We're going to build a master-slave manipulator for small hot cells. University radiochemistry labs and isotope workshops keep asking for one: the operator stands outside, moves a handle, and a tong inside copies his hand, including the turns of the wrist and the grip. Plan on 60 a year. He has to feel what he touches, and a power cut mustn't leave him with a source hanging in mid-air. The inside sits in strong gamma radiation for years.

The wall is steel, 119 mm thick, with a port bored for a 130 mm sleeve and four M8 threads on a 152 mm circle on the operator's face. With the unit fitted, the port should pass no more than 1% of a cobalt-60 beam, averaged over its area. The tong must carry 3 kg and take things 80 mm across. It must pick from a tray 850 mm below the port's centre and 850 mm out from the inner face of the wall, with the tong pointing straight down.

People work at these for hours, so the empty arm shouldn't weigh more than about 5 N in the hand, and it should stay put when he lets go. He also needs to be able to fix the big arm movements, and to leave an object gripped without squeezing all the time. Two units hang side by side at one window, so at rest each has a strip 280 mm wide, centred on its port. Keep the whole thing under 55 kg, so that two people and a small hoist can fit it. Tongs wear out, and changing one mustn't mean taking the arm apart.

The designer's answer:

**What the tray and the 3 kg demand**

The load is 3 × 9.81 = 29.4 N at the fingertips. It can hang in any pose, also with the arm turned sideways. The hand must drive swing, shoulder, elbow, forearm rotation (azimuth), wrist tilt, tong twist and grip: seven motions.

**Choosing how the hand reaches the tong**

| Choice | Taken | Rejected, and why |
|---|---|---|
| Drive | Direct mechanical coupling that runs both ways | Motors need power, and electronics that survive the cell; feel would need force sensing too |
| Arm | Shoulder and elbow | A two-stage telescope must put the wrist 834 mm from a shoulder 304 inside the wall. With 100 of overlap it closes to 467; the jointed arm folds to about 440 |
| Shoulder and elbow drive | Roller chain | A rope on the 19 mm pulley radius would carry 23.6 / 0.019 = 1,240 N before any pretension |
| Wrist and grip drive | Wire rope | Four more chains, each 8.6 wide, need over 34 mm; the arm has 31.75 between its walls |
| Crossing the wall | Tie rods and ropes through a solid plug | A chain 8.6 × 7 needs a hole over 11 mm; a 4 mm rod needs 5.5 |

**Two arms of unequal length, equal angles**

The slave arm measures 354 mm from shoulder to elbow and 580 from elbow to tilt axis. The master has 215 and 362, on a shoulder 212 below the tube. All angles are coupled 1:1, so the tong's wrist moves 934 / 577 = 1.6 times as far as the hand, and 3 kg asks for about 48 N.

With the slave's upper arm 50° and its forearm 60° below level, the tong hanging and its jaws open, the fingertips are 304 + 228 + 325 = 857 mm from the wall and 271 + 482 + 214 = 967 below the port.

**Forces on each motion**

The elbow's chains run over loose sprockets on the shoulder shafts. The shoulder's chain therefore sees only the upper arm's lever.

| Motion | Torque from 3 kg | What carries it |
|---|---|---|
| Swing | 29.4 × 1.103 = 32.4 N m | Through tube; its clamp must hold 531 N at 61 mm radius |
| Shoulder | 29.4 × 0.354 = 10.4 N m | Chain, 407 N at 25.6 mm radius |
| Elbow | 29.4 × 0.802 = 23.6 N m | Chain, 923 N against 5.5 kN |
| Azimuth | 29.4 × 0.242 = 7.1 N m | Two 1.6 mm ropes on a 16.5 mm drum radius, 431 N between them |
| Tilt | 29.4 × 0.22 = 6.5 N m | Four 1.2 mm ropes on two drums, 171 N a drum |
| Twist | 29.4 × 0.045 = 1.3 N m, with the load 45 mm off the tong's axis | Bevel pinion, 66 N on each of two meshes |
| Grip | Hand lever | One rope and a crosshead |

Pretension must exceed half of each difference, or a rope goes slack. I set 240 N for azimuth, which leaves 25 N in the slack rope, and 110 N for the wrist. There a level load on the tong's axis needs 86 N; held 45 mm off it, the same load needs 120 N and slackens a rope. The wrist's pretension must therefore go above 120 N, and the friction it adds in the hand be worked out.

**The port: a bearing housing that is also a shield**

The tube turns in two sealed bearings, 95 × 120 × 13, with their centres 102 mm apart. Housing and weights put an estimated 125 N m on it. Where the plug's seat thins the tube's wall to 2.7 mm, that gives 125,000 / (π × 44.6² × 2.7) = 7 MPa.

An open 85.7 mm bore would let the beam straight through. A solid stainless plug fills it, with four holes for tie rods and seven for ropes. They leave 94 mm² open beside rods and ropes, or 0.7% of the port. Counting scattered rays, about a tenth gets through every 70 mm of steel, so a plug that ended with the 119 mm wall would add 0.42 × 10^(−119 / 70) = 0.8%. It therefore reaches 80 mm further into the cell. A steel collar on the tube, 80 mm long and 0.4 mm narrower than the sleeve, stands before the bearings.

An aluminium bearing spacer would leak as well, so spacer and end ring are stainless. A rib in the wall sleeve fills 83 mm of the room round the spacer, to within 0.3 mm. With the bearings themselves left out, and no play between sleeve and port, this gets through:

| Part of the port | Share of its area | Steel in the beam's way | Passes |
|---|---|---|---|
| Holes, beside rods and ropes | 0.71% | None | 0.71% |
| Plug | 42% | 199 mm | 0.06% |
| Slit round the plug | 0.3% | 70 mm, the plug's head | 0.03% |
| Slit round the spacer | 0.7% | 91 mm | 0.04% |
| Sleeve's rib | 15% | 174 mm | 0.05% |
| Rest of the sleeve | 23% | 180 mm and more, 127 at its rim | 0.05% |
| Tube, spacer and the slit under the collar | 18% | 169 mm and more, 89 in the slit | 0.02% |
| Sum | | | 0.96% |

**A wrist that tilts and twists from the same ropes**

Two 40-tooth bevels face one 20-tooth pinion. Turned together they tilt the tong; turned against each other they twist it. Each sits on its own rope drum. The grip rope runs through the hollow shank, between two small pulleys at the tilt axis.

The tong swings each finger on a parallelogram, so the pads stay parallel. They open 90 mm. The trigger's 35 mm arm can draw 35 × (cos 58° − cos 110°) = 30.5 mm of rope, of which the jaws use 21.1. Most of the rest stretches the rope and makes the pinch.

**Taking the arms' weight off the hand**

One lever with disc weights opposes the upper arms, another the forearms, and a block on a gallows opposes the hanging master in the swing. The forearm's disc is about 4.8 kg at 184 mm, or 8.6 N m. Slots in the levers trim the balance.

Two felts in the master's wrist give 0.6 N m of drag; an empty tong and the handle need 0.55. Swing, shoulder, elbow and trigger have hand locks. A pin in the ring nut's five holes would catch the swing only every 72°, so a split ring clamps the nut's rim at any angle. A hand's 1 N m on its M6 knob pulls with about 1 / (0.2 × 0.006) = 830 N. With 150° of ring on each side of its foot and a friction of 0.15, that holds 830 × 0.061 × (e^0.393 − e^−0.393) = 41 N m, against 32.4.

**What 60 a year means for the pieces**

Only the hollow housing earns a casting pattern. The rest comes from bar, tube and plate.

| Pieces | Material | Process and what it asks |
|---|---|---|
| Housing | Aluminium A356 | Sand cast with one core; 5 mm walls, 1° draft, seats machined |
| Wall sleeve, through tube, shield collar, end ring, wall bearing spacer | Stainless 304 | Turned from tube |
| Shield plug | Stainless 303 | Turned; straight holes for gun drilling |
| Sprockets, weight shafts, shanks | Stainless 303 | Turned, then milled |
| Joint shafts and pins | Stainless 420 | Turned, hardened, ground |
| Upper arms, forearms | Aluminium 6061-T6 | Sawn from box section and tube |
| Elbow plates | Aluminium 6061-T6 | Laser cut, holes finished in a jig; the slave's sprocket dowel holes reamed in one set-up on the mill |
| Pulleys, other spacers | Aluminium 6061-T6 | Turned |
| Wrist halves, elbow blocks, swing clamp | Aluminium 6061-T6 | Milled |
| Spindles, wrist drums, yokes, tong | Aluminium 7075-T6 | Turned or milled; outer links laser cut |
| Counterweights, gallows | Mild steel S235 | Turned, milled or sawn |
| Yoke pulleys, crosshead | Phosphor bronze | Turned, milled |

Bearings, 05B-1 chain, bevel gears, ropes, tensioners, knobs and screws are bought.

**Seven ropes and no wires**

There are no electrical cables or hoses. The ropes lie 4.15 mm apart, between the chains. They pass under the master's shoulder and elbow pulleys and over the slave's, so what one arm winds up the other pays out. Each bank of seven large pulleys is one cartridge. The tensioners are on the operator's side, and moving the arms brings each one over the opening in the housing's belly.

**Building it and keeping it running**

1. Screw the plug into the tube, put the tube through the sleeve's bearings, and fit the end ring and the shield collar. Tighten the ring nut and fit the swing clamp round it.
2. Fit the slave's shoulder head and the housing with its weight shafts.
3. Add upper arms, elbows, forearms and wrists, then handle and tong.
4. Hold both arms at zero, tension chains and ropes, then fit and trim the weights.

A new rope is drawn in by the old one, with the plug in place. To change the tong, hold its jaws shut, draw two catches, slide it off and lift the rope's ball out sideways.

**Check against the brief**

| Target | Verdict |
|---|---|
| 3 kg | To be tested. The most loaded chain has a factor of 6 if it is bought to 5.5 kN, or 4.8 at the 4.4 kN of ISO 606, but an estimated 40 N of pinch needs a friction of 29.4 / 80 = 0.37 at the pads; ropes, gears and wrist droop also need a test |
| Tray 850 down, 850 out | Met: 967 down at 857 out, with the jaws open |
| 80 mm objects | Met: 90 mm |
| 1% of cobalt-60 | Open: 0.96% by estimate for a beam along the axis, but only if the sleeve fills its port. Play between them opens a slit with just the 8 mm flange before it: 0.1 mm on the diameter adds π × 130 × 0.05 / 13,270 × 10^(−8 / 70) = 0.12%, and 0.03 mm uses up the margin. The sleeve's fit has to be settled against the port's true bore, and the first unit has to be measured with a source |
| Port and bolts | Met: 130 sleeve, four 9 mm holes on 152 |
| 5 N in the hand, stays put | To be tested; the drag margin is only 0.05 N m. The forearm's disc already sits at the end of its slot, so it must be made heavier to balance the clamps on the master's wrist |
| Fix arm and grip | Open: swing, shoulder, elbow and grip lock anywhere, but with 1 N m and a friction of 0.15 the shoulder's M6 knob holds its tie rod with 2 × 0.15 × 830 = 250 N, against 407. It must become a lever that gives over 1.6 N m. The elbow's lever needs 923 / 0.3 × 0.2 × 0.008 = 4.9 N m, or 52 N at its end. Holding force to be tested |
| 280 mm strip | Met: 121 mm on the wider side, 229 in all |
| 55 kg | To be weighed: about 54.1 kg summed piece by piece, 8 of them for the plug's extra length, the collar and the added steel round the bearings. That leaves 0.9 kg for the wrist's clamps and the heavier disc |
| Feel, power cut, radiation | Power cut: met, as no part is powered. To be tested: friction, and how rubber pads, seals, grease and thread locker age under gamma, at a yearly dose that the buyer has yet to name |
| Tong change | Met: two catches and the rope's ball free it, and the arm stays whole |
| 60 a year | Suits the processes; not costed |

Limits that stay open until the buyer has judged them:

- The master needs 577 mm to its tilt axis at full stretch, and has 519 to the wall. The slave's full 1,150 mm is only available with the arms well below level.
- Rope stretch may let a level tong droop by about 11° under 3 kg. If that is too much, the wrist ropes must be thicker.
- The bearing seals don't make the port airtight; a cell that needs containment needs a gaiter, which isn't in the model yet.
- The plug matches a steel wall, not a lead wall of the same thickness.

**A wrist that gives way**

Azimuth, tilt and twist have no locks, so a heavy load can turn the wrist when the handle is released. That can tip out a source and kick the handle round: the master needs hand clamps on its azimuth spindle and both wrist drums, whose grip and room have to be worked out.

The model that follows has neither these clamps, nor their heavier disc, nor the shoulder lock's lever yet. All three hold up its release.

design.py (build123d, millimetres) builds the pieces and their assembly, and ends with product, the parts list, where each made piece names the folder of its shop programs. Its other words: bodies: what moves as one, the first standing still; joins: how the copies of a body hold; joints: a tree, each at 0 in the pose drawn; stops: copies that meet at the end of a range; loops: pins that close a linkage; couples: gears, screws, belts and cables; followers: pushed along until they touch; springs: their two ends; cables: drawn only; order: each copy with the way it comes from, and how far; show: about six seconds of the product at work; stands: false if it is held, hung or bolted down; mounted: what a wall, door or bench holds; pushed: stays until it is moved on; yearly: how many are made in a year; spec: the ratings, loads, sizes and flows of such a product; drives: what moves each axis; tools: tool points with their payload; tolerances: datums, sizes and fits that matter, by piece. Part 1 of 5:

FILE: design.py
"""Articulated through-wall master-slave manipulator for hot cells: seven hand-driven motions, coupled by the tube, chains and wire ropes.

Pieces are laid out in the side view: x along the tube into the cell, y up, z across toward the operator's right.
The origin of that view is the middle of the weight shaft.
"""
import functools
import math
from collections import defaultdict
from contextlib import contextmanager

from build123d import *


def sin(angle):
    return math.sin(math.radians(angle))


def cos(angle):
    return math.cos(math.radians(angle))


def polar(radius, angle, about=(0, 0)):
    return about[0] + radius * cos(angle), about[1] + radius * sin(angle)


# ---- Axes and pose
AXIS_HEIGHT = 718.5  # of the tube above the lowest point
ARMS = ("Master", "Slave")
SHOULDER = {"Master": (-30, -212), "Slave": (912, 0)}
UPPER_ARM = {"Master": 215, "Slave": 354}
FOREARM = {"Master": 312, "Slave": 530}  # elbow to the end of the tube
WRIST_CRANK = (22, -50)  # tilt axis from the end of the tube
LIFT, LEAN = 1.5, {"Master": 6.5, "Slave": 5.5}
TILT = {"Master": 42, "Slave": 49}
SHOULDER_RANGE = (-60, 40)
ELBOW_FOLDED, ELBOW_STRAIGHT = 45, 180  # angle between upper arm and forearm
TILT_BACK, TILT_UP = -57, 150  # ends of a wrist's slot, from hanging
AZIMUTH, TWIST = 180, 190  # each way

# ---- Threads and screw heads (ISO 261, 273, 4762, 7380, 10642)
PITCH = {3: 0.5, 4: 0.7, 5: 0.8, 6: 1, 8: 1.25}
TAP_DRILL = {3: 2.5, 4: 3.3, 5: 4.2, 6: 5, 8: 6.8}
CLEARANCE = {3: 3.4, 4: 4.5, 5: 5.5, 6: 6.6, 8: 9}
CAP_HEAD = {3: 5.5, 4: 7, 5: 8.5, 6: 10, 8: 13}
BUTTON_HEAD = {3: 5.7, 4: 7.6, 5: 9.5, 6: 10.5, 8: 14}
CAP_KEY = {3: 2.5, 4: 3, 5: 4, 6: 5, 8: 6}
FLAT_KEY = {3: 2, 4: 2.5, 5: 3, 6: 4, 8: 5}
SUNK_HEAD = 2.24  # times the thread
LEAD = 0.3  # lead-in chamfer
SLIP, PRESS = 0.03, 0.02  # play of a slip or running fit; interference of a dowel
PIN_ROOM = 0.3  # round a pin that only passes through a piece
DOWEL_POSITION = 0.02  # zone of a dowel hole that drives a sprocket
SEAT_GRIP = 0.012  # of a bearing in the middle of its N7 seat
DRILL_POINT = 0.3  # height of a 118 degree point, times the diameter

# ---- Bearings: bore, outside, width, flange diameter, flange thickness
WALL_BEARING = (95, 120, 13)
WEIGHT_BEARING = (20, 32, 7)
PILOT_BEARING = (15, 24, 5)
SHOULDER_BEARING = (15, 28, 7)
SPROCKET_BEARING = (10, 26, 8)  # in each elbow sprocket
IDLER_BEARING = (15, 32, 13)  # two rows, for two chains that pull opposite ways
WRIST_BEARING = (10, 19, 5)
PINION_BEARING = (10, 22, 6)
ELBOW_BEARING = SHANK_BEARING = (10, 22, 6, 25, 1.5)
AZIMUTH_BEARING = (25, 37, 7, 40, 1.5)
PULLEY_BEARING, WIDE_PULLEY_BEARING, GUIDE_BEARING, WIDE_GUIDE_BEARING = (20, 27, 4), (17, 26, 5), (8, 16, 4), (8, 19, 6)
E_CLIPS = {"Pinion clip": (6, 12, 0.7)}  # DIN 6799: groove, outside, thickness
GRIP_RING_D, GRIP_RING_T, GRIP_RING_GAP = 16, 1.2, 2  # a spring ring that holds on a pin without a groove
CIRCLIP_GROOVE, CIRCLIP_T, CIRCLIP_W, CLIP_PLAY = 23, 1, 2.5, 0.1  # DIN 472

# ---- Ropes and pulleys
ROPE, THICK_ROPE, GRIP_TAIL = 1.2, 1.6, 1.1  # the wrists; azimuth and grip; the grip rope where it passes a wrist
LANE = 4.15  # from rope to rope
BANK, BANK_L = 7 * LANE, 31.5  # the pulleys, and their sleeve, which has 0.25 of room between an upper arm's walls
PULLEY_R, GUIDE_R = 19, 12  # to the middle of the rope
PULLEY_W, PULLEY_RIM, GUIDE_RIM, GROOVE_FLARE = 3.6, 2.3, 1.2, 15
# A slack rope cannot leave its groove: an arm's wall, the next bank, a sprocket's hub, a wrist's shell or a keeper pin stands closer to each rim than the rope is thick.
KEEPER_GAP, PIN_D, PIN_L = 0.6, 3, 50
GUIDE_OVERHANG = (WIDE_GUIDE_BEARING[2] - GUIDE_BEARING[2]) / 2
SHAFT_D, GUIDE_PIN_D = 10, 8
SHOULDER_SHAFT_D, SHOULDER_SPACER_D, SHOULDER_LAND_D = SHOULDER_BEARING[0], 17.8, 25  # the land is the bore under a bearing's seat
CORNER_PIN = (11, -36)
HEAD_PIN = -43.5  # from the slave shoulder
TENSIONER_D, TENSIONER_L, TENSIONER_NUT = 3.8, 48, (5, 2)
TENSIONER_X = (125, 310)  # of even and odd lanes: neighbours close up by 132 at most, and each can be run over the opening in the housing's belly
ROPE_COUPLING, ROPE_COUPLING_L = (-5, 50), 24  # above each wrist
BALL_SEAT, ROPE_SLOT = 3.6, 1.8  # for the ball end of a thin rope, and for the rope
THICK_BALL_SEAT, THICK_ROPE_SLOT, ANCHOR_LIP_R, DRUM_WRAP = 5, 2.6, 3, 215  # an azimuth rope lies so many degrees on its drum

# ---- Upper arms
ARM_H, ARM_W, ARM_WALL = 50.8, 38.1, 3.175
ARM_NOTCHES = {"Master": ((14, 8), (-4, 66)), "Slave": ((-4, -4), (14, 66))}  # top and underside: how far short of shoulder and elbow the wall ends
ARM_NOTCH_R = 5
HANGER_STUD, HANGER_L = (-58, 6), 7  # from the master elbow
GUARD_SCREWS, GUARD_SCREW_Y = (-86, -72), -8  # from the slave elbow
GUARD_T, GUARD_Y, GUARD_BEND_R, GUARD_FROM, GUARD_ROOT, GUARD_TO = 2.28, -32, 2.5, -92, -66, -12

# ---- Chain ISO 606 05B-1 and sprockets
CHAIN_PITCH, ROLLER_D, CHAIN_INSIDE, CHAIN_OUTSIDE, LINK_H, LINK_T, TIE_D = 8, 5, 3, 8.6, 7, 0.85, 4
TEETH, TOOTH_W, TIP_R, SEAT_R, FLANK = 20, 2.8, 27.2, 2.55, 25
CHAIN_R = CHAIN_PITCH / 2 / sin(180 / TEETH)
SPROCKET_L, SPROCKET_HUB_R, KEY_HOLE_D = 6.6, 20.5, 9.5
SPROCKET_BOLTS_R, ELBOW_BOLTS_R, ELBOW_BOLT, DOWEL_D, DOWEL_ANGLE = 16, 17, 3, 4, 60  # three screws hold a sprocket, and three dowels between them drive it
ROW = 9.6  # from chain to chain
TUBE_CHAIN_Z = ARM_W / 2 + SPROCKET_L - TOOTH_W / 2
ARM_CHAIN_Z, LEG_CHAIN_Z = TUBE_CHAIN_Z + ROW, TUBE_CHAIN_Z + 2 * ROW
IDLER_L, IDLER_HUB_R, IDLER_LIP = ROW + TOOTH_W, 18, 1
LEG_LENGTH = math.hypot(*SHOULDER["Master"])
LEG_ANGLE = math.degrees(math.atan2(SHOULDER["Master"][1], SHOULDER["Master"][0]))

# ---- Housing
HOUSING_W, HOUSING_H, HOUSING_END, WALL, DRAFT, CAST_FILLET = 130, 122, 445, 5, 1, 3
FLAT_W, FLAT_H, EDGE_R = 92, 88, 8  # flats of the octagon
FOOT_R, CROWN, LEG_ROOT = 39, (-24, 49, 12), 96
NOSE_FROM, NOSE_R = 405, (79, 62)
FOOT_GAP, FOOT_LIP, BELLY_GAP, BELLY_END = 96, -229, 82, 264
TUBE_SEAT_D, TUBE_START, SEAT_FROM = 92, 398, 394
TUBE_SCREWS_X, TUBE_KNOB_ANGLE, TUBE_KNOB_R = 408, 45, 68
WEIGHT_BOSS_D, WEIGHT_BOSS_Z, WEIGHT_SEAT_Z = 52, 50.5, 53
FOOT_BOSS_D, FOOT_BOSS_Z, CORNER_BOSS_D = 38, 53, 20
SHOULDER_SEAT_Z = {"Master": 54.5, "Slave": 39.5}
FOOT_WASHER_Z = HOUSING_W / 2 + 0.3
FOOT_NECK_D, FOOT_FLANGE_T, DUST_GAP = 12.9, 1.5, 0.5  # of the spacer under that washer, and round it
PAD_T = 12  # under the gallows
CAP_D, CAP_T, CAP_BOSS, ELBOW_CAP_D = 21, 4, 0.5, 28
SPANNER_HOLES_R, SPANNER_HOLE_D, SPANNER_ANGLE = 11, 2.5, 125

# ---- Locks
LOCK_SIZES = {"Shoulder lock": (14, 30, 3, 10.5), "Elbow lock": (24, 44, 4, 16.5)}  # sleeve, flange, its screws and their radius
LOCK_THREAD, BRASS_TIP = {"Shoulder lock": 6, "Elbow lock": 8}, 3
LOCK_FLANGE_T, LOCK_ANVIL, LOCK_GAP, ELBOW_LEVER_L, ELBOW_LEVER_ANGLE = 4, 6, 0.3, 94, 177
LOCK_BOSS_D, LOCK_BOSS_Z = 44, 56
BLADE_X, BLADE_L, BLADE_T, BLADE_FROM, BLADE_TO = 111, 116, 3, 4.2, 13  # along the leg, and outward from the chain
BLADE_LUGS, BLADE_LUG_L, BLADE_LUG_W, BLADE_BITE = 24, 8, 7, 9
SHOULDER_LOCK = (272, -CHAIN_R)
ELBOW_LOCK = polar(CHAIN_R + BLADE_BITE, LEG_ANGLE + 90, polar(107.5, LEG_ANGLE))
SWING_LOCK_X, LOCK_BLOCK_L, LOCK_BLOCK_W, LOCK_BLOCK_R, LOCK_BLOCK_H, LOCK_BLOCK_SCREWS, LOCK_BLOCK_SEAT = 455, 32, 34, 62, 17, 11, 15  # the block is the swing clamp's foot
CLAMP_R, CLAMP_W, CLAMP_PLAY, CLAMP_SLIT, CLAMP_LUG_Z, CLAMP_SCREW_Y = 67.5, 12, 0.2, 3, 10.5, 74.5
NUT_HOLES, NUT_HOLES_X, NUT_HOLE_D, NUT_HOLE_DEPTH = 5, 466, 6.3, 5  # for a hook spanner

# ---- Wall unit and through tube
FLANGE_X, FLANGE_T, FLANGE_D, FLANGE_PCD = 481, 8, 172, 152  # four holes for M8
SLEEVE_D, SLEEVE_END, SLEEVE_BORE, END_RING_L = 130, 608, 114, 11
TUBE_D, TUBE_BORE, TUBE_END = 98, 85.7, 880
RECESS_D, RECESS_FROM, RECESS_RAMP = 91, 691, 2  # thins the tube's wall inside the cell
DRAIN_D, DRAINS_X = 4.5, (722, 762)  # in the tube's underside, inside the cell
FRONT_BEARING_X = SLEEVE_END - END_RING_L - 1 - WALL_BEARING[2]
NUT_X, NUT_D, NUT_RIM_L, NUT_NECK_D, NUT_PITCH = 447, 122, 24, 102, 1.5
NUT_THREAD, NUT_SCREW_X, NUT_SCREW_SEAT = (451, 476), 458, 1.5
HEAD_SPIGOT_D, HEAD_SPIGOT_L, HEAD_SCREWS_X = 90, 30, (858, 872)
HEAD_BORE, HEAD_GAP_Z, HEAD_GAP_Y, EAR_R, CHAIN_SLOT_X, CHAIN_SLOT_Z = 83, 38.5, 36.5, 17, -27, 21
HEAD_CORNER_R = 10
HEAD_SOCKET_X = TUBE_END - HEAD_SPIGOT_L - 0.5

# ---- Shielding in the wall
PLUG_FROM, PLUG_END, PLUG_PLAY = FLANGE_X + FLANGE_T, SLEEVE_END + 80, 0.3  # the plug fills the wall's thickness and reaches on into the cell
PLUG_SEAT_D, PLUG_STEP, PLUG_SEAT_PLAY = 86.5, PLUG_FROM + 70, 0.1  # for its head, on the operator's side
PLUG_ROD_HOLE, PLUG_ROPE_HOLE = 5.5, 3.3  # they pass a tie rod without its anchor, and a rope with its tensioner's swaged stud
PLUG_SCREWS_X, PLUG_SCREW_ANGLE, PLUG_SCREW_SUNK = (502, 516), 270, 0.4  # the heads lie under the wall bearing spacer
WALL_SPACER_D, SLEEVE_RIB_GAP, SLEEVE_RIB_BACK = 101.6, 0.3, 3  # the sleeve's rib stands so far from that spacer, and from each bearing
SHIELD_D, SHIELD_FROM, SHIELD_L = SLEEVE_D - 0.4, SLEEVE_END + 1, 80  # the collar on the tube, which passes the port
SHIELD_SCREWS_X, SHIELD_SCREW_ANGLES = 640, (90, 270)

# ---- Counterweights
LEVER_Z, LEVER_T, LEVER_W, LEVER_FLATS, WEIGHT_ARM, LEVER_PAST, LEVER_CORNER_R, TRIM = 79, 6.35, 40, 16.5, 170, 59, 3.5, 16
WEIGHT_TRIM = {1: 0, -1: 14}  # where the shoulder's and the elbow's discs stand in their slots
WEIGHT_LEAD = 7  # the forearms' mass lies ahead of the elbow pins, so the elbow's weight leans further back than they do
DISC_D, DISC_T, THIN_DISC_T, DISC_EDGE, DISC_POCKET_D, DISC_POCKET = 140, 42, 18, 2, 20, 12
DISC_BOSS_D, DISC_BOSS = 38, 0.8  # of the thin disc
COVER_D, COVER_T, COVER_SCREWS_R = 48, 3, 20
COLLAR_Z, WEIGHT_COLLAR_D, WEIGHT_THREAD, WEIGHT_THREAD_PITCH, WEIGHT_SHAFT_END = 69, 30, 16, 1.5, 101
PILOT_Z, PILOT_END, DRIVE_FLAT, DRIVE_FLAT_W = -19, 27, 1.5, 7  # the pilot's hub reaches across the middle
PILOT_HUB_R = round(math.hypot(*CORNER_PIN) - PULLEY_R - PULLEY_RIM - KEEPER_GAP, 1)  # keeps the ropes on the corner pulleys
POST_X, POST_D, POST_RAKE, GALLOWS_W, GALLOWS_Y = -12, 18, 7, 46, 212
POST_FOOT_L, POST_FOOT_T, POST_SCREWS_X, POST_SCREWS_Z = 60, 9, (22, 39), 13
GALLOWS_TO, GALLOWS_T, RIB_W, RIB_H, RIB_TO = 292, 7, 8, 14, 270
POST_TOP_X = POST_X + POST_D / 2 + (GALLOWS_Y - HOUSING_H / 2) * sin(POST_RAKE) / cos(POST_RAKE)
BLOCK_X, BLOCK_L, BLOCK_H, BLOCK_W = 58, 228, 38.1, 31.75
BLOCK_SCREWS_X, BLOCK_SCREWS_Z = (90, 254), 11

# ---- Elbows, from the elbow pin
PLATE_T, SECTOR_T = 4.76, 3.04
PLATE_OUT = ARM_CHAIN_Z + TOOTH_W / 2 - SPROCKET_L - SECTOR_T
PLATE_IN = PLATE_OUT - PLATE_T
FOREARM_X = PULLEY_R  # the ropes drop from the elbow pulleys onto the forearm's axis
MASTER_HEAD_R, SLAVE_HEAD_R = 18, {1: 20, -1: 22}  # the slave's left plate takes its sprocket's screws
SEAT_TOP, SEAT_BOTTOM, SEAT_L, SEAT_SCREWS = -75, -96, 50, 20.5
DRUM_TOP, DRUM_R, DRUM_RIM, DRUM_GROOVE, DRUM_LAND = -62.5, 16.5, 2.9, 3.5, 1
DRUM_ROPES = (DRUM_TOP - DRUM_LAND - DRUM_GROOVE / 2, DRUM_TOP - 2 * DRUM_LAND - 1.5 * DRUM_GROOVE)
SPINDLE_BORE, DRUM_BORE, SPINDLE_END, AZIMUTH_LANE = 22.8, 20, -113, 13.5
UPPER_GUIDE, LOWER_GUIDE, PLATE_CORNER = (34.5, -8), (FOREARM_X + GUIDE_R, -46), (50, -8, 3)
AZIMUTH_GUIDE_Y = sum(DRUM_ROPES) / 2 + GUIDE_R
AZIMUTH_GUIDE = {"Master": (52, AZIMUTH_GUIDE_Y), "Slave": (-10, AZIMUTH_GUIDE_Y)}
KEEPER_R = GUIDE_R + GUIDE_RIM + KEEPER_GAP + PIN_D / 2
KEEPERS = {"Master": [polar(KEEPER_R, 150, LOWER_GUIDE), polar(KEEPER_R, -60, AZIMUTH_GUIDE["Master"])], "Slave": [polar(KEEPER_R, 250, AZIMUTH_GUIDE["Slave"])]}
PLATE_DOWEL, PLATE_DOWEL_D = (49, -86), 5
STOP_RING_D, STOP_RING_T, STOP_RING_BORE, STOP_SWING = 48, 2, AZIMUTH_BEARING[3] + 0.2, 24  # the azimuth stop turns so many degrees each way
STOP_HEAD_X, STOP_HEAD_TOP, STOP_HEAD_ROOM = 35, -90, 0.5  # x from the forearm's axis
STOP_NOSE_X, STOP_NOSE_L, STOP_NOSE_FROM, STOP_NOSE_TO = 29, 4, -103, -111
STOP_BAR_D, STOP_BAR_Y, STOP_KNOB_Z = 6.35, -42, 42
STOP_BAR = ((ARM_H / 2 + STOP_BAR_D / 2 + STOP_BAR_Y * sin(ELBOW_FOLDED)) / cos(ELBOW_FOLDED), STOP_BAR_Y)
STOP_DOWEL_D, STOP_DOWEL_L = 8, 45
STRAIGHT_STOP = (-MASTER_HEAD_R - STOP_DOWEL_D / 2, 15)
INDEX_R, INDEX_ANGLE, INDEX_SWING, SECTOR_SPAN = 57, -88, 4, 10
INDEX_PIN_R, SHOE_R = 68, 9
CLINCH_NUT = (8.7, 0.9, 11, 4)  # self-clinching M6: shank and body, diameter and length

# ---- Forearms
FOREARM_D, FOREARM_WALL = 44.45, 1.6
COLLAR_TOP = SEAT_BOTTOM - AZIMUTH_BEARING[4]
COLLAR_D, COLLAR_L, COLLAR_SOCKET, COLLAR_SLIT, COLLAR_LAND = 51, 38, 21, 2, 1
LUG_TO, LUG_W, LUG_FROM, LUG_SCREW_X, LUG_SCREWS = 33, 20, 9, 28, (14.5, 31)
STOP_RING_BOTTOM = (SEAT_BOTTOM + COLLAR_TOP - COLLAR_LAND - STOP_RING_T) / 2  # midway between block and collar
FOREARM_TOP = COLLAR_TOP - COLLAR_L + COLLAR_SOCKET
WRIST_SCREW_Y, WRIST_SCREW_ANGLE = 8, 45

# ---- Wrists, from the end of the forearm tube
WRIST_W, WRIST_NECK, WRIST_R, WRIST_EDGE, WRIST_TOP_R, SPIGOT_L = 45, 44, 25, 6, 24, 20
WRIST_INSIDE, WRIST_ROOM_R, WRIST_SLOT, WRIST_GUIDE = 18.5, 22, 13.4, (6, -18)
WRIST_BOSS_D, WRIST_BOSS_Z = 22.4, 16.3
WRIST_SCREWS, ROPE_WAY, ROPE_WAY_Z = ((-14.5, -10), (13, 15)), (-8.5, 4), 17.4
MODULE, SIDE_TEETH, PINION_TEETH, GEAR_FACE, BACKLASH = 1, 40, 20, 5, 0.12
GEAR_BACK, GEAR_BORE, GEAR_SEAT, PEG_R, PEG_FROM = 11.8, 22, 2.8, 12.6, 3
PINION_FRONT, PINION_FRONT_D, PINION_BACK, PINION_BORE, PINION_FLATS = 15.1, 11, 20.9, 8, 6.5
WRIST_DRUM_R, WRIST_DRUM_RIM, WRIST_DRUM_L, WRIST_DRUM_FLANGE, DRUM_SLEEVE_Z, DRUM_SEAT_Z = 19, 2.3, 6.3, 0.9, 5.4, 6
WRIST_ANCHOR_ANGLE, WRIST_ROPE_Z = 110, 1.4  # each way from the yoke's axis, and from the middle of the groove
DRAG_D, DRAG_T, DRAG_SQUEEZE, DRAG_GROOVE_W = 29, 3, 0.45, 5.2  # two felts give 0.6 N m; an empty tong and the handle need 0.55
DRAG_FLOOR = GEAR_BACK + WRIST_DRUM_L + DRAG_T - DRAG_SQUEEZE
YOKE_T, YOKE_W, YOKE_HUB_R, YOKE_KNEE, YOKE_WAIST, YOKE_SLOT = 10.4, 32, 7, 23.5, 30, 3.2
TRUNNION_END = WRIST_BOSS_Z + WRIST_BEARING[2] - 0.2
WINDOW_FROM, WINDOW_W, NOSE_START, NOSE_END, NOSE_W, NOSE_D = 12.6, 22.4, 22, 40, 26, 25.6
NIP_R, NIP_PULLEY, NIP_W, NIP_RIM = 8.5, (5.5, 9.1), 3, 0.5
SHANK_FROM, SHANK_BORE, COUPLING_FROM, COUPLING_D, COUPLING_TO = 13.1, 3.5, 42, 13, 53
CATCH_X, CATCH_D, CATCH_LEAD, ROD_WAY_FROM = 48, 4, 0.5, 35
COUPLING_THREAD, DOG_L = 6, 3  # the handle's two screws have the dog point of ISO 4028, which fits the cross hole
CATCH, CATCH_PIN_L = (7, 7, 3, 11, 7), 3.5  # length of the thread, hexagon across and long, knob across and long

# ---- Tong, from the tilt axis
LINK_L, LINK_W, TONG_LINK_T, TONG_SLOT = 54, 9, 6.35, 6.6
CRANK_R, CRANK_HEAD, CRANK_STEP, CROSSHEAD_WEB = 24.5, 7, 15, 1.5  # the cranks reach past each other, one on each side of the web
LINK_OPEN, LINK_POSE, LINK_SHUT = 39, 26, -12  # the jaws open 90
INNER_PIVOT, OUTER_OFFSET = (130, 23.5), (-10, 12)
LINK_SWING = LINK_OPEN - LINK_SHUT
STROKE = 2 * CRANK_R * sin(LINK_SWING / 2)
CRANK_ANGLE = LINK_SWING / 2 - 90 - LINK_OPEN  # against its link
CRANK_TIP, CRANK_POSE = (polar(CRANK_R, angle + CRANK_ANGLE, INNER_PIVOT) for angle in (LINK_OPEN, LINK_POSE))
DRAWN = CRANK_TIP[0] - CRANK_POSE[0]  # the share of the stroke that is drawn in
CROSSHEAD_BACK, CROSSHEAD_FRONT, CROSSHEAD_W, CROSSHEAD_GROOVE = 12, 6, 8, CRANK_HEAD + 2 * SLIP
TONG_NECK_D, TONG_NECK_TO, TONG_D, TONG_TO, TONG_GROOVE, TONG_SCREWS = 22, 57, 40, 92, (71, 77), 15
PALM_FROM, PALM_BASE, PALM_TO, PALM_T, PALM_SPIGOT = 100, 107, 152, 16, (12, 3)
ROD_D, ROD_FROM, ROD_BALL, ROD_THREAD, ROD_RELIEF, SPRING_SEAT, SPRING_BORE = 6, 57, 61, 5, 1.1, 79, 9
SPRING_D, SPRING_WIRE, SPRING_COILS, SPRING_FREE = 8.4, 0.8, 26, 82  # 10 N open, 17 N shut
ROD_SHOULDER = CRANK_TIP[0] - CROSSHEAD_BACK
SPRING_L = ROD_SHOULDER - DRAWN - SPRING_SEAT
FINGER_L, FINGER_T, PAD_FROM, PAD_L, RUBBER_T = 42, 13, 15, 25, 1.5
PAD_Y = -(INNER_PIVOT[1] + LINK_L * sin(LINK_SHUT))

# ---- Handle, from the tilt axis
HANDLE_T, TRIGGER_T, TRIGGER_PLAY, TRIGGER_PIVOT, TRIGGER_EYE_R, TRIGGER_PIN_D = 22, 7.94, 0.3, (71, -33), 4.5, 4
TRIGGER_ARM, TRIGGER_OPEN, TRIGGER_TRAVEL = 35, 110, 52  # once the jaws are shut, the rest of the travel stretches the rope: a hand's 110 N give 40 N of pinch
TRIGGER_TIP, TRIGGER_BELLY, TRIGGER_HUB_R, TRIGGER_SLIT = (117, -106, 3), (107, -86.5, 4), 6.5, 3.3
TRIGGER_SWING = TRIGGER_OPEN - math.degrees(math.acos(cos(TRIGGER_OPEN) + STROKE / TRIGGER_ARM))  # shuts the jaws
TRIGGER_EYE = polar(TRIGGER_ARM, TRIGGER_OPEN, TRIGGER_PIVOT)
SQUEEZE = TRIGGER_SWING * DRAWN / STROKE
GRIP_LOCK_R, GRIP_LOCK_RIM = 25, 7.5  # from the pivot
GRIP_LOCK = polar(GRIP_LOCK_R, TRIGGER_OPEN, TRIGGER_PIVOT)
GRIP_ROOT, GRIP_ANGLE, GRIP_L, GRIP_D, GRIP_RIBS, GRIP_SCREW_L = (43, -38), -108, 88, 28, 7, 60


# ==== Sketches and hole shapes

def tangent(a, b):
    """The straight run from one circle (x, y, r) to the next, and its heading. r > 0 is passed anticlockwise, r < 0 clockwise."""
    dx, dy = b[0] - a[0], b[1] - a[1]
    heading = math.degrees(math.atan2(dy, dx) - math.asin((b[2] - a[2]) / math.hypot(dx, dy)))
    return polar(a[2], heading - 90, a), polar(b[2], heading - 90, b), heading


def turn_between(circle, before, after):
    return (after - before) % 360 if circle[2] > 0 else -((before - after) % 360)


def outline(*corners):
    """A face whose rim runs anticlockwise round corners (x, y) and arcs (x, y, r); r < 0 is a hollow arc."""
    circles = [(*c, 0)[:3] for c in corners]
    runs = [tangent(a, b) for a, b in zip(circles, circles[1:] + circles[:1])]
    edges = []
    for circle, before, after in zip(circles, runs[-1:] + runs, runs):
        if circle[2]:
            middle = polar(circle[2], before[2] + turn_between(circle, before[2], after[2]) / 2 - 90, circle)
            edges.append(Edge.make_three_point_arc(before[1], middle, after[0]))
        edges.append(Edge.make_line(after[0], after[1]))
    return Face(Wire(edges))


def section(*corners):
    """Half section of a turned piece through corners (radius, z), or (radius, z, chamfer)."""
    points = []
    for before, corner, after in zip(corners[-1:] + corners, corners, corners[1:] + corners[:1]):
        here = Vector(*corner[:2])
        points += [here + (Vector(*p[:2]) - here).normalized() * corner[2] for p in (before, after)] if len(corner) > 2 else [here]
    return Plane.XZ * Face(Wire.make_polygon(points))


def ring(bore, outside, low, high, lead=LEAD):
    return section((bore / 2, low, lead), (outside / 2, low, lead), (outside / 2, high, lead), (bore / 2, high, lead))


def rounded_box(x0, x1, y0, y1, r):
    return outline((x1 - r, y1 - r, r), (x0 + r, y1 - r, r), (x0 + r, y0 + r, r), (x1 - r, y0 + r, r))


def bore_shape(*steps):
    """What a hole takes away: (diameter, depth) from its mouth at z = 0 downward."""
    return Solid.revolve(section((0, 0), *[(d / 2, -depth) for d, depth in steps], *([(0, -steps[-1][1])] if steps[-1][0] else [])), 360, Axis.Z)


def mouth(d, lead):
    return [(d + 2 * lead, 0), (d, lead)] if lead else [(d, 0)]


def plain_hole(d, depth, lead=0):
    return bore_shape(*mouth(d, lead), (d, depth))


def drilled_hole(d, depth, lead=0):
    return bore_shape(*mouth(d, lead), (d, depth), (0, depth + DRILL_POINT * d))


def thread_steps(d, depth):
    """A blind thread, with three pitches of tap drill under it."""
    pilot = depth + 3 * PITCH[d]
    return [(d, depth), (TAP_DRILL[d], depth), (TAP_DRILL[d], pilot), (0, pilot + DRILL_POINT * TAP_DRILL[d])]


def tapped_hole(d, depth, lead=LEAD):
    return bore_shape(*mouth(d, lead), *thread_steps(d, depth))


def sunk_hole(d, depth, above=0):
    """above: how far its cone runs on over a round face."""
    return Pos(0, 0, above) * plain_hole(CLEARANCE[d], depth + above, (SUNK_HEAD * d - CLEARANCE[d]) / 2 + above)


def stepped_hole(wide, wide_depth, narrow, depth, lead=0):
    return bore_shape(*mouth(wide, lead), (wide, wide_depth), (narrow, wide_depth), (narrow, depth))


def counterdrilled_hole(wide, wide_depth, narrow, depth):
    return bore_shape((wide, 0), (wide, wide_depth), (narrow, wide_depth + DRILL_POINT * (wide - narrow)), (narrow, depth))


def facing(point, outward):
    """The mouth of a hole, or the seat of a screw."""
    return Plane(point, z_dir=outward).location


def radial(radius, angle, z):
    """On a round piece, looking outward."""
    return Rot(0, 0, angle) * Pos(radius, 0, z) * Rot(0, 90, 0)


def flank(side, z, x=0, y=0):
    """On the right (1) or left (-1) of the middle plane, looking outward."""
    return Pos(x, y, side * z) * Rot(0 if side > 0 else 180, 0, 0)


def bolt_circle(radius, z=0, first=0):
    return [Pos(*polar(radius, first + 120 * k), z) for k in range(3)]


def rope_anchors(angle, floor, slot, seat):
    """Two seats for ball ends, each with an open slot that leads its rope round a lip onto the drum. The lips end at that angle each way"""
    lip, out = ANCHOR_LIP_R, floor + 6
    ball = (floor - lip - 1.5, lip + slot / 2)
    way = outline((out, -1), (out, lip + slot), (ball[0], lip + slot), (ball[0], lip), (floor - lip, 0, -lip), (floor, -1))
    anchor = Rot(0, 0, angle) * way.fuse(Pos(*ball) * Face(Wire.make_circle(seat / 2)))
    return Sketch([*anchor.faces(), *anchor.mirror(Plane.XZ).faces()])


SIDES = (1, -1)
X, Y, Z = Vector(1, 0, 0), Vector(0, 1, 0), Vector(0, 0, 1)
ALONG_X, ALONG_Y, OVER = Rot(0, 90, 0), Rot(-90, 0, 0), Rot(180, 0, 0)  # where a turned piece's axis goes


def seat_d(bearing):
    return bearing[1] - SEAT_GRIP


def inner_ring_d(bearing):
    return bearing[0] + 0.32 * (bearing[1] - bearing[0])


def outer_ring_d(bearing):
    return bearing[1] - 0.25 * (bearing[1] - bearing[0])


# ==== Wall unit and through tube; these are turned about z, which becomes x

TUBE_SCREW_ANGLES = [TUBE_KNOB_ANGLE + 180 + k * 120 for k in range(3)]  # the first takes the knob
END_RING_ANGLES, END_RING_SCREWS_X = (210, 330, 90), SLEEVE_END - END_RING_L / 2
LOCK_BLOCK_Y = -LOCK_BLOCK_R - LOCK_BLOCK_H / 2
ROPE_RUN = tangent((*CORNER_PIN, -PULLEY_R), (SHOULDER["Slave"][0] + HEAD_PIN, 0, PULLEY_R))  # from the corner pulleys to the head pulleys


def make_wall_sleeve():
    """Between the bearings a rib shields the room round the tube"""
    seat, flange_end = seat_d(WALL_BEARING) / 2, FLANGE_X + FLANGE_T
    rear_seat = FLANGE_X + WALL_BEARING[2]
    rib, rib_from, rib_to = WALL_SPACER_D / 2 + SLEEVE_RIB_GAP, rear_seat + SLEEVE_RIB_BACK, FRONT_BEARING_X - SLEEVE_RIB_BACK
    with BuildPart() as part:
        revolve(section((seat, FLANGE_X, 0.5), (FLANGE_D / 2, FLANGE_X, 1), (FLANGE_D / 2, flange_end, 1), (SLEEVE_D / 2, flange_end),
                        (SLEEVE_D / 2, SLEEVE_END, 1), (seat, SLEEVE_END, 0.5), (seat, FRONT_BEARING_X), (SLEEVE_BORE / 2, FRONT_BEARING_X),
                        (SLEEVE_BORE / 2, rib_to), (rib, rib_to, 0.5), (rib, rib_from, 0.5), (SLEEVE_BORE / 2, rib_from),
                        (SLEEVE_BORE / 2, rear_seat), (seat, rear_seat)), Axis.Z)
        with Locations(*[flank(-1, -FLANGE_X, *polar(FLANGE_PCD / 2, 45 + 90 * k)) for k in range(4)]):
            add(plain_hole(CLEARANCE[8], FLANGE_T), mode=Mode.SUBTRACT)
        with Locations(*[flank(-1, -FLANGE_X, side * LOCK_BLOCK_SCREWS, LOCK_BLOCK_Y) for side in SIDES]):
            add(plain_hole(5, FLANGE_T, LEAD), mode=Mode.SUBTRACT)
        with Locations(*[radial(SLEEVE_D / 2, angle, END_RING_SCREWS_X) for angle in END_RING_ANGLES]):
            add(sunk_hole(3, 6, 0.5), mode=Mode.SUBTRACT)
    return part.part


def make_end_ring():
    """Shields the front bearing from the cell"""
    outside = WALL_BEARING[1] - 0.1
    with BuildPart() as part:
        revolve(ring(TUBE_D + 1, outside, SLEEVE_END - END_RING_L, SLEEVE_END, 0.5), Axis.Z)
        with Locations(*[radial(outside / 2, angle, END_RING_SCREWS_X) for angle in END_RING_ANGLES]):
            add(plain_hole(3, 11), mode=Mode.SUBTRACT)
    return part.part


def make_through_tube():
    """A step in its bore stops the shield plug"""
    seat, shoulder = WALL_BEARING[0] / 2, FRONT_BEARING_X + WALL_BEARING[2]
    relief = seat - 1.2
    with BuildPart() as part:
        revolve(section((PLUG_SEAT_D / 2, TUBE_START, 0.5), (TUBE_SEAT_D / 2 - SLIP, TUBE_START, 1), (TUBE_SEAT_D / 2 - SLIP, NUT_THREAD[0]),
                        (seat, NUT_THREAD[0], 1.2), (seat, NUT_THREAD[1]), (relief, NUT_THREAD[1]), (relief, FLANGE_X - 1), (seat, FLANGE_X - 1, LEAD),
                        (seat, shoulder), (TUBE_D / 2, shoulder), (TUBE_D / 2, TUBE_END, 0.5), (HEAD_SPIGOT_D / 2, TUBE_END, 0.5),
                        (HEAD_SPIGOT_D / 2, HEAD_SOCKET_X), (RECESS_D / 2, HEAD_SOCKET_X - RECESS_RAMP), (RECESS_D / 2, RECESS_FROM),
                        (TUBE_BORE / 2, RECESS_FROM), (TUBE_BORE / 2, PLUG_STEP), (PLUG_SEAT_D / 2, PLUG_STEP)), Axis.Z)
        with Locations(radial(TUBE_SEAT_D / 2, TUBE_SCREW_ANGLES[0], TUBE_SCREWS_X)):
            add(plain_hole(8.2, 5), mode=Mode.SUBTRACT)
        with Locations(radial(seat, 90, NUT_SCREW_X), *[radial(TUBE_D / 2, angle, SHIELD_SCREWS_X) for angle in SHIELD_SCREW_ANGLES]):  # take the set screws of ring nut and shield collar
            add(drilled_hole(6.2, NUT_SCREW_SEAT), mode=Mode.SUBTRACT)
        with Locations(*[radial(TUBE_D / 2, angle, x) for angle in (90, 270) for x in HEAD_SCREWS_X]):
            add(sunk_hole(4, 5, 0.5), mode=Mode.SUBTRACT)
        with Locations(*[radial(TUBE_D / 2, 270, x) for x in DRAINS_X]):
            add(plain_hole(DRAIN_D, 8), mode=Mode.SUBTRACT)
        with Locations(*[radial(seat - PLUG_SCREW_SUNK, PLUG_SCREW_ANGLE, x) for x in PLUG_SCREWS_X]):
            add(sunk_hole(4, 5, PLUG_SCREW_SUNK + 0.5), mode=Mode.SUBTRACT)
    return part.part


def plug_ways():
    """The places of the plug's long holes, by diameter: one for each tie rod and one for each rope."""
    start, _, heading = ROPE_RUN
    rope_y = round(polar(((PLUG_FROM + PLUG_END) / 2 - start[0]) / cos(heading), heading, start)[1], 2)
    return {PLUG_ROD_HOLE: [(side * TUBE_CHAIN_Z, run * CHAIN_R) for side in SIDES for run in SIDES],
            PLUG_ROPE_HOLE: [(lane * LANE, rope_y) for lane in range(-3, 4)]}


def plug_blank():
    head, body = (PLUG_SEAT_D - PLUG_SEAT_PLAY) / 2, (TUBE_BORE - PLUG_PLAY) / 2
    with BuildPart() as part:
        revolve(section((0, PLUG_FROM), (head, PLUG_FROM, 0.5), (head, PLUG_STEP), (body, PLUG_STEP), (body, PLUG_END, 1), (0, PLUG_END)), Axis.Z)
    return part.part


def make_shield_plug():
    """Shuts the through tube against the cell's radiation."""
    with BuildPart() as part:
        add(plug_blank())
        for d, spots in plug_ways().items():
            with Locations(*[(*spot, PLUG_END) for spot in spots]):
                add(plain_hole(d, PLUG_END - PLUG_FROM, LEAD), mode=Mode.SUBTRACT)
        with Locations(*[radial((PLUG_SEAT_D - PLUG_SEAT_PLAY) / 2, PLUG_SCREW_ANGLE, x) for x in PLUG_SCREWS_X]):
            add(tapped_hole(4, 10), mode=Mode.SUBTRACT)
    return part.part


def make_shield_collar():
    """Turns with the tube, and shields the bearings and the room between them."""
    with BuildPart() as part:
        revolve(ring(TUBE_D + 0.1, SHIELD_D, SHIELD_FROM, SHIELD_FROM + SHIELD_L, 0.5), Axis.Z)
        with Locations(*[radial(SHIELD_D / 2, angle, SHIELD_SCREWS_X) for angle in SHIELD_SCREW_ANGLES]):
            add(plain_hole(6, 17), mode=Mode.SUBTRACT)
    return part.part


def make_ring_nut():
    """M95 x 1.5; the swing clamp grips its rim, and the holes take a hook spanner."""
    thread, rim_end = WALL_BEARING[0] / 2, NUT_X + NUT_RIM_L
    with BuildPart() as part:
        revolve(section((thread, NUT_X, 0.5), (NUT_D / 2, NUT_X, 1), (NUT_D / 2, rim_end, 1), (NUT_NECK_D / 2, rim_end),
                        (NUT_NECK_D / 2, FLANGE_X, 0.5), (thread + 0.25, FLANGE_X), (thread + 0.25, NUT_THREAD[1] - 1), (thread, NUT_THREAD[1] - 1)), Axis.Z)
        with Locations(radial(NUT_D / 2, 90, NUT_SCREW_X)):
            add(plain_hole(6, 15), mode=Mode.SUBTRACT)
        with Locations(*[radial(NUT_D / 2, 270 + 360 * k / NUT_HOLES, NUT_HOLES_X) for k in range(NUT_HOLES)]):
            add(drilled_hole(NUT_HOLE_D, NUT_HOLE_DEPTH), mode=Mode.SUBTRACT)
    return part.part


def make_swing_clamp():
    """A split ring on a foot. The knob draws its lugs together, and so the ring onto the ring nut's rim."""
    with BuildPart() as part:
        with BuildSketch(Plane.YZ.offset(FLANGE_X - LOCK_BLOCK_L)):
            Circle(CLAMP_R)
            Rectangle(CLAMP_SCREW_Y + 7, 2 * CLAMP_LUG_Z, align=(Align.MIN, Align.CENTER))
            Circle(NUT_D / 2 + CLAMP_PLAY, mode=Mode.SUBTRACT)
            Rectangle(CLAMP_SCREW_Y + 10, CLAMP_SLIT, align=(Align.MIN, Align.CENTER), mode=Mode.SUBTRACT)
        extrude(amount=CLAMP_W)
        with Locations((FLANGE_X - LOCK_BLOCK_L / 2, LOCK_BLOCK_Y)):
            Box(LOCK_BLOCK_L, LOCK_BLOCK_H, LOCK_BLOCK_W)
        with Locations(*[facing((FLANGE_X - LOCK_BLOCK_L, LOCK_BLOCK_Y, side * LOCK_BLOCK_SCREWS), -X) for side in SIDES]):
            add(stepped_hole(9.5, LOCK_BLOCK_SEAT, CLEARANCE[5], LOCK_BLOCK_L), mode=Mode.SUBTRACT)
        with Locations(flank(1, CLAMP_LUG_Z, SWING_LOCK_X, CLAMP_SCREW_Y)):  # the far lug has the thread
            add(stepped_hole(CLEARANCE[6], CLAMP_LUG_Z, 6, 2 * CLAMP_LUG_Z), mode=Mode.SUBTRACT)
    return part.part


def lip_x(angle):
    """Where a lip of the shoulder head stops the slave upper arm at that angle."""
    return (HEAD_GAP_Y * cos(angle) - ARM_H / 2) / sin(angle)


def head_blank():
    step = TUBE_END - SHOULDER["Slave"][0]
    with BuildPart() as part:
        revolve(ALONG_X * section((0, step - HEAD_SPIGOT_L), (HEAD_SPIGOT_D / 2 - SLIP, step - HEAD_SPIGOT_L, 1), (HEAD_SPIGOT_D / 2 - SLIP, step),
                                  (TUBE_D / 2, step, 0.5), (TUBE_D / 2, EAR_R + 1), (0, EAR_R + 1)), Axis.X)
    return part.part


def make_shoulder_head():
    """Fork of the slave shoulder, about the shoulder axis. Its two lips are the shoulder stops."""
    top, bottom, beyond = lip_x(LIFT + SHOULDER_RANGE[1]), lip_x(-LIFT - SHOULDER_RANGE[0]), TUBE_D / 2 + 5
    with BuildPart() as part:
        add(head_blank())
        with BuildSketch(Plane.YZ) as way:
            Circle(HEAD_BORE / 2)
            Rectangle(2 * HEAD_GAP_Y, 2 * HEAD_GAP_Z, mode=Mode.INTERSECT)
            fillet(way.vertices(), HEAD_CORNER_R)
        extrude(amount=70, both=True, mode=Mode.SUBTRACT)
        extrude(outline((30, beyond), (top, beyond), (top + 8, 23.5, 8), (0, 0, -EAR_R), (bottom + 8, -26, 8), (bottom, -beyond), (30, -beyond)),
                amount=beyond, both=True, mode=Mode.SUBTRACT)
        extrude(Plane.XZ * rounded_box(CHAIN_SLOT_X, 40, -HEAD_GAP_Z, -CHAIN_SLOT_Z, 5), amount=beyond, both=True, mode=Mode.SUBTRACT)
        with Locations(*[flank(side, TUBE_D / 2) for side in SIDES]):
            add(stepped_hole(seat_d(SHOULDER_BEARING), TUBE_D / 2 - SHOULDER_SEAT_Z["Slave"], SHOULDER_LAND_D, 14), mode=Mode.SUBTRACT)
        with Locations((HEAD_PIN, 0, TUBE_D / 2)):
            add(plain_hole(SHAFT_D + SLIP, TUBE_D), mode=Mode.SUBTRACT)
        with Locations(*[facing((x - SHOULDER["Slave"][0], side * HEAD_SPIGOT_D / 2, 0), Y * side) for side in SIDES for x in HEAD_SCREWS_X]):
            add(plain_hole(4, 10), mode=Mode.SUBTRACT)
    return part.part


# ==== Housing

def housing_form(inset):
    """The outside of the housing or, with an inset, its room: an octagonal beam that runs out round, on a raked leg."""
    w, h = HOUSING_W / 2 - inset, HOUSING_H / 2 - inset
    flat_w, flat_h, r = FLAT_W / 2 - 0.4 * inset - 3, FLAT_H / 2 - 0.4 * inset - 3, EDGE_R - inset / 2
    foot, root, end = (*SHOULDER["Master"], FOOT_R - inset), (LEG_ROOT - 0.6 * inset, -h, 0), HOUSING_END + 20
    leg_front = tangent(foot, root)[2]
    corners = [(h - r - 1, flat_w), (flat_h, w - r), (-flat_h, w - r), (r + 1 - h, flat_w)]
    with BuildPart() as reach:
        extrude(Plane.YZ * outline((h + 1, 0), *[(y, z, r) for y, z in corners], (-h - 1, 0), *[(-y, -z, r) for y, z in corners]), amount=end, both=True)
        extrude(outline(polar(60, leg_front, root), (-100, 0), (-100, -300), polar(-260, leg_front, root)), amount=w, both=True)
    with BuildPart() as part:
        extrude(outline((end, h), (*CROWN[:2], CROWN[2] - inset), foot, root, (end, -h)), amount=w, both=True, taper=DRAFT)
        fillet([e for e in part.edges() if abs(e.center().Z) > w - 0.01 and e.center().X < end - 3], r)
        add(reach.part, mode=Mode.INTERSECT)
        revolve(ALONG_X * section((0, -100), (300, -100), (300, NOSE_FROM - 30), (NOSE_R[0] - inset, NOSE_FROM), (NOSE_R[1] - inset, HOUSING_END), (0, HOUSING_END)),
                Axis.X, mode=Mode.INTERSECT)
        if inset:
            split(bisect_by=Plane.YZ.offset(SEAT_FROM), keep=Keep.BOTTOM)
            fillet(part.faces().sort_by(Axis.X)[-1].edges(), CAST_FILLET)
    return part.part


HOUSING_BOSSES = [((0, 0), WEIGHT_BOSS_D, WEIGHT_BOSS_Z, SIDES), (SHOULDER["Master"], FOOT_BOSS_D, FOOT_BOSS_Z, SIDES), (CORNER_PIN, CORNER_BOSS_D + 8, FOOT_BOSS_Z, SIDES),
                  (ELBOW_LOCK, LOCK_BOSS_D, LOCK_BOSS_Z, [-1])]
LOCKS = {"Shoulder lock": flank(1, HOUSING_W / 2, *SHOULDER_LOCK),
         "Elbow lock": Pos(*ELBOW_LOCK) * Rot(0, 0, LEG_ANGLE) * flank(-1, HOUSING_W / 2)}  # x along the tie rod
LOCK_SCREWS = {lock: [Pos(side * sizes[3], 0) for side in SIDES] for lock, sizes in LOCK_SIZES.items()}
POST_SCREWS = [(x, side * POST_SCREWS_Z) for x in POST_SCREWS_X for side in SIDES]
COVER_SCREWS = [Rot(0, 0, 90) * place for place in bolt_circle(COVER_SCREWS_R)]


def pad_flanks():
    """The sides of the gallows' seat slope down to the housing at 45 degrees, so that they leave no square edge."""
    top, edge, run = HOUSING_H / 2, GALLOWS_W / 2 + 1, 4
    with BuildPart() as part:
        extrude(Plane.YZ * outline((top + run, edge - run), (top - run, edge + run), (top - run, -edge - run), (top + run, run - edge)), amount=2 * POST_FOOT_L, both=True)
    return part.part


def post_pad():
    """The level seat of the gallows."""
    top = HOUSING_H / 2
    with BuildPart() as part:
        extrude(rounded_box(POST_X - 1, POST_X + POST_FOOT_L + 1, top - 3, top, 0.5), amount=GALLOWS_W / 2 + 2, both=True)
        add(pad_flanks(), mode=Mode.INTERSECT)
    return part.part


def boss(d, height):
    """Stands on a wall at z = height, with a fillet at its root."""
    foot = d / 2 + CAST_FILLET
    return Solid.revolve(Plane.XZ * outline((0, 0), (d / 2, 0), (foot, height - CAST_FILLET, -CAST_FILLET), (foot + 0.1, height), (foot + 0.1, height + 1), (0, height + 1)), 360, Axis.Z)

def housing_room():
    """The core: the room with its bosses, open at the foot, down the leg's front and in the belly"""
    h, x, y = HOUSING_H / 2, *SHOULDER["Master"]
    x0, x1, r = POST_SCREWS_X[0] - 10, POST_SCREWS_X[1] + 10, CAST_FILLET
    with BuildPart() as part:
        add(housing_form(WALL))
        for spot, d, z, sides in HOUSING_BOSSES:
            with Locations(*[flank(side, z, *spot) for side in sides]):
                add(boss(d, HOUSING_W / 2 - WALL - z), mode=Mode.SUBTRACT)
        extrude(outline((x1 + 3 * r, h), (x0 - 3 * r, h), (x0 - r, h - WALL - r, -r), (x0 + r + 0.5, h - PAD_T + r, r), (x1 - r - 0.5, h - PAD_T + r, r), (x1 + r, h - WALL - r, -r)),
                amount=HOUSING_W / 2, both=True, mode=Mode.SUBTRACT)
        extrude(outline((x - FOOT_R - 12, FOOT_LIP), (x - FOOT_R - 12, y - FOOT_R - 14), (x + 36, y - FOOT_R - 14), (LEG_ROOT + 14, -h - 12),
                        (LEG_ROOT - 30, -h - 12), (x, FOOT_LIP)), amount=FOOT_GAP / 2, both=True)
        extrude(Plane.XZ.offset(h - WALL - 3) * rounded_box(LEG_ROOT - 30, BELLY_END, -BELLY_GAP / 2, BELLY_GAP / 2, 6), amount=WALL + 24, dir=-Y)
    return part.part


@functools.cache
def make_housing():
    side_z, top = HOUSING_W / 2, HOUSING_H / 2
    with BuildPart() as part:
        add(housing_form(0))
        add(post_pad())
        add(housing_room(), mode=Mode.SUBTRACT)
        with Locations(facing((HOUSING_END, 0, 0), X)):
            add(stepped_hole(TUBE_SEAT_D, HOUSING_END - TUBE_START, TUBE_BORE, HOUSING_END - SEAT_FROM + 1, 1), mode=Mode.SUBTRACT)
        with Locations(*[ALONG_X * radial(TUBE_KNOB_R + 12, angle, TUBE_SCREWS_X) for angle in TUBE_SCREW_ANGLES[:1]]):
            add(stepped_hole(26, 12, 8, 36), mode=Mode.SUBTRACT)
        with Locations(*[ALONG_X * radial(TUBE_KNOB_R + 12, angle, TUBE_SCREWS_X) for angle in TUBE_SCREW_ANGLES[1:]]):
            add(counterdrilled_hole(7, 18, 6, 36), mode=Mode.SUBTRACT)
        for side in SIDES:
            with Locations(flank(side, side_z)):
                add(stepped_hole(seat_d(WEIGHT_BEARING), side_z - WEIGHT_SEAT_Z, outer_ring_d(WEIGHT_BEARING), 20, 0.5), mode=Mode.SUBTRACT)
                with Locations(*COVER_SCREWS):
                    add(tapped_hole(3, 8), mode=Mode.SUBTRACT)
            with Locations(flank(side, side_z, *SHOULDER["Master"])):
                add(stepped_hole(seat_d(SHOULDER_BEARING), side_z - SHOULDER_SEAT_Z["Master"], SHOULDER_LAND_D, 14, 0.5), mode=Mode.SUBTRACT)
            with Locations(flank(side, side_z, *CORNER_PIN)):
                add(plain_hole(SHAFT_D + SLIP, 14, 0.5), mode=Mode.SUBTRACT)
        for lock, (d, _, screw, _) in LOCK_SIZES.items():
            with Locations(LOCKS[lock]):
                add(plain_hole(d, side_z - LOCK_BOSS_Z + 1, 0.5), mode=Mode.SUBTRACT)
                with Locations(*LOCK_SCREWS[lock]):
                    add(plain_hole(screw, side_z - LOCK_BOSS_Z + 1, LEAD), mode=Mode.SUBTRACT)
        with Locations(*[facing((x, top, z), Y) for x, z in POST_SCREWS]):
            add(plain_hole(6, PAD_T + 1, 0.5), mode=Mode.SUBTRACT)
    return part.part


LOCK_HOLE = {"Shoulder lock": TIE_D + 2 * LOCK_GAP, "Elbow lock": BLADE_T + 2 * LOCK_GAP}
LOCK_ROD_Z = {"Shoulder lock": TUBE_CHAIN_Z - HOUSING_W / 2, "Elbow lock": LEG_CHAIN_Z - HOUSING_W / 2}
LOCK_THREAD_END = {"Shoulder lock": LOCK_ROD_Z["Shoulder lock"], "Elbow lock": LOCK_ROD_Z["Elbow lock"] + BLADE_T / 2 + BRASS_TIP - 1}
JAW_FLAT, JAW_TOP, JAW_FLOOR = BLADE_BITE - LINK_H / 2 - 1, LOCK_ROD_Z["Elbow lock"] + CHAIN_OUTSIDE / 2 + 1.2, BLADE_BITE - BLADE_TO - 0.5


def lock_sleeve_blank(lock):
    d, flange, rod, screw = *LOCK_SIZES[lock][:2], LOCK_ROD_Z[lock], LOCK_THREAD[lock]
    end, thread_from, thread_depth = rod - LOCK_HOLE[lock] / 2 - LOCK_ANVIL, rod + LOCK_HOLE[lock] / 2 + 14, LOCK_FLANGE_T - LOCK_THREAD_END[lock]
    with BuildPart() as part:
        revolve(section((0, end), (d / 2 - SLIP, end, 0.5), (d / 2 - SLIP, 0), (flange / 2, 0, LEAD), (flange / 2, LOCK_FLANGE_T, 0.5), (0, LOCK_FLANGE_T)), Axis.Z)
        with Locations((0, 0, LOCK_FLANGE_T)):
            add(stepped_hole(CLEARANCE[screw], LOCK_FLANGE_T - thread_from, screw, thread_depth), mode=Mode.SUBTRACT)
            add(drilled_hole(TAP_DRILL[screw], thread_depth + 2 * PITCH[screw]), mode=Mode.SUBTRACT)
    return part.part


def lock_sleeve(lock):
    with BuildPart() as part:
        add(lock_sleeve_blank(lock))
        with Locations(*[Pos(0, 0, LOCK_FLANGE_T) * spot for spot in LOCK_SCREWS[lock]]):
            add(sunk_hole(LOCK_SIZES[lock][2], LOCK_FLANGE_T), mode=Mode.SUBTRACT)
    return part.part


def make_shoulder_lock_sleeve():
    """A tie rod runs through its cross hole."""
    lock = "Shoulder lock"
    d = LOCK_SIZES[lock][0]
    with BuildPart() as part:
        add(lock_sleeve(lock))
        with Locations(facing((d / 2, 0, LOCK_ROD_Z[lock]), X)):
            add(plain_hole(LOCK_HOLE[lock], d), mode=Mode.SUBTRACT)
    return part.part


def make_elbow_lock_sleeve():
    """An open jaw: the lever's brass tip clamps the lock blade in it, and the chain and its anchors pass beside it."""
    lock = "Elbow lock"
    d = LOCK_SIZES[lock][0]
    with BuildPart() as part:
        add(lock_sleeve(lock))
        with Locations((0, JAW_FLAT, JAW_TOP)):
            Box(d, d, d, align=(Align.CENTER, Align.MIN, Align.MAX), mode=Mode.SUBTRACT)
        with Locations((0, JAW_FLOOR, LOCK_ROD_Z[lock])):
            Box(d, d, LOCK_HOLE[lock], align=(Align.CENTER, Align.MIN, Align.CENTER), mode=Mode.SUBTRACT)
    return part.part


def blade_lugs():
    with BuildSketch(mode=Mode.PRIVATE) as lugs:
        with Locations(*[(side * BLADE_LUGS, BLADE_FROM) for side in SIDES]):
            Rectangle(BLADE_LUG_L, BLADE_FROM + BLADE_LUG_W / 2, align=(Align.CENTER, Align.MAX))
    return lugs.sketch


def make_lock_blade():
    """Screwed onto the front tie rod of the elbow's leg chain by its lower lug. It overhangs both anchors, and stays in the lock over the whole range of shoulder and elbow."""
    with BuildPart() as part:
        with BuildSketch() as plan:
            with Locations((0, BLADE_FROM)):
                Rectangle(BLADE_L, BLADE_TO - BLADE_FROM, align=(Align.CENTER, Align.MIN))
            add(blade_lugs())
            fillet(plan.vertices().group_by(Axis.Y)[1].sort_by(Axis.X)[1:-1], 2)
        extrude(amount=BLADE_T / 2, both=True)
        extrude(blade_lugs(), amount=BLADE_LUG_W / 2, both=True)
        for side, d in zip(SIDES, (TIE_D, TIE_D + 0.1)):
            with Locations(facing((side * (BLADE_LUGS + BLADE_LUG_L / 2), 0, 0), X * side)):
                add(plain_hole(d, BLADE_LUG_L), mode=Mode.SUBTRACT)
    return part.part


# ==== Sprockets, shafts and spacers

def tooth_gaps():
    flare = polar(7, FLANK, polar(SEAT_R, FLANK + 90, (CHAIN_R, 0)))
    gap = outline((CHAIN_R, 0, SEAT_R), (flare[0], -flare[1]), flare)
    return [Rot(0, 0, 360 * k / TEETH) * gap for k in range(TEETH)]


def tooth_row(z):
    """The corners of a row of teeth in a sprocket's section, from below."""
    return [(TIP_R, z - TOOTH_W / 2, 0.5), (TIP_R, z + TOOTH_W / 2, 0.5)]


def sprocket(bore, screw, bolts_r):
    row = SPROCKET_L - TOOTH_W
    with BuildPart() as part:
        revolve(section((bore / 2, 0, LEAD), (SPROCKET_HUB_R, 0, LEAD), (SPROCKET_HUB_R, row), *tooth_row(row + TOOTH_W / 2), (bore / 2, SPROCKET_L, LEAD)), Axis.Z)
        extrude(Sketch(tooth_gaps()), amount=SPROCKET_L, dir=Z, mode=Mode.SUBTRACT)
        with Locations(*bolt_circle(bolts_r, SPROCKET_L)):
            add(plain_hole(screw, SPROCKET_L), mode=Mode.SUBTRACT)
        with Locations(*bolt_circle(bolts_r, SPROCKET_L, DOWEL_ANGLE)):
            add(plain_hole(DOWEL_D - PRESS, SPROCKET_L, LEAD), mode=Mode.SUBTRACT)
    return part.part


def make_sprocket():
    """Screwed and dowelled to an upper arm."""
    return sprocket(SHOULDER_SHAFT_D + SLIP, 4, SPROCKET_BOLTS_R)


def make_elbow_sprocket():
    """Screwed and dowelled to an elbow; a bearing in its own plane takes the chain's pull."""
    return sprocket(seat_d(SPROCKET_BEARING), ELBOW_BOLT, ELBOW_BOLTS_R)


IDLER_SEAT = IDLER_L - IDLER_BEARING[2]


def make_idler_sprocket():
    """Two rows."""
    seat, land, end = seat_d(IDLER_BEARING) / 2, outer_ring_d(IDLER_BEARING) / 2, IDLER_SEAT - IDLER_LIP
    with BuildPart() as part:
        revolve(section((land, end), (IDLER_HUB_R, end, LEAD), (IDLER_HUB_R, 0), *tooth_row(TOOTH_W / 2), (SPROCKET_HUB_R, TOOTH_W), (SPROCKET_HUB_R, ROW),
                        *tooth_row(ROW + TOOTH_W / 2), (seat, IDLER_L, LEAD), (seat, IDLER_SEAT), (land, IDLER_SEAT)), Axis.Z)
        extrude(Sketch(tooth_gaps()), amount=IDLER_L, dir=Z, mode=Mode.SUBTRACT)
    return part.part


WEIGHT_HUB_R, WEIGHT_SCREW_Z, DRIVE_SCREWS = 18, ARM_CHAIN_Z, (180, 90)
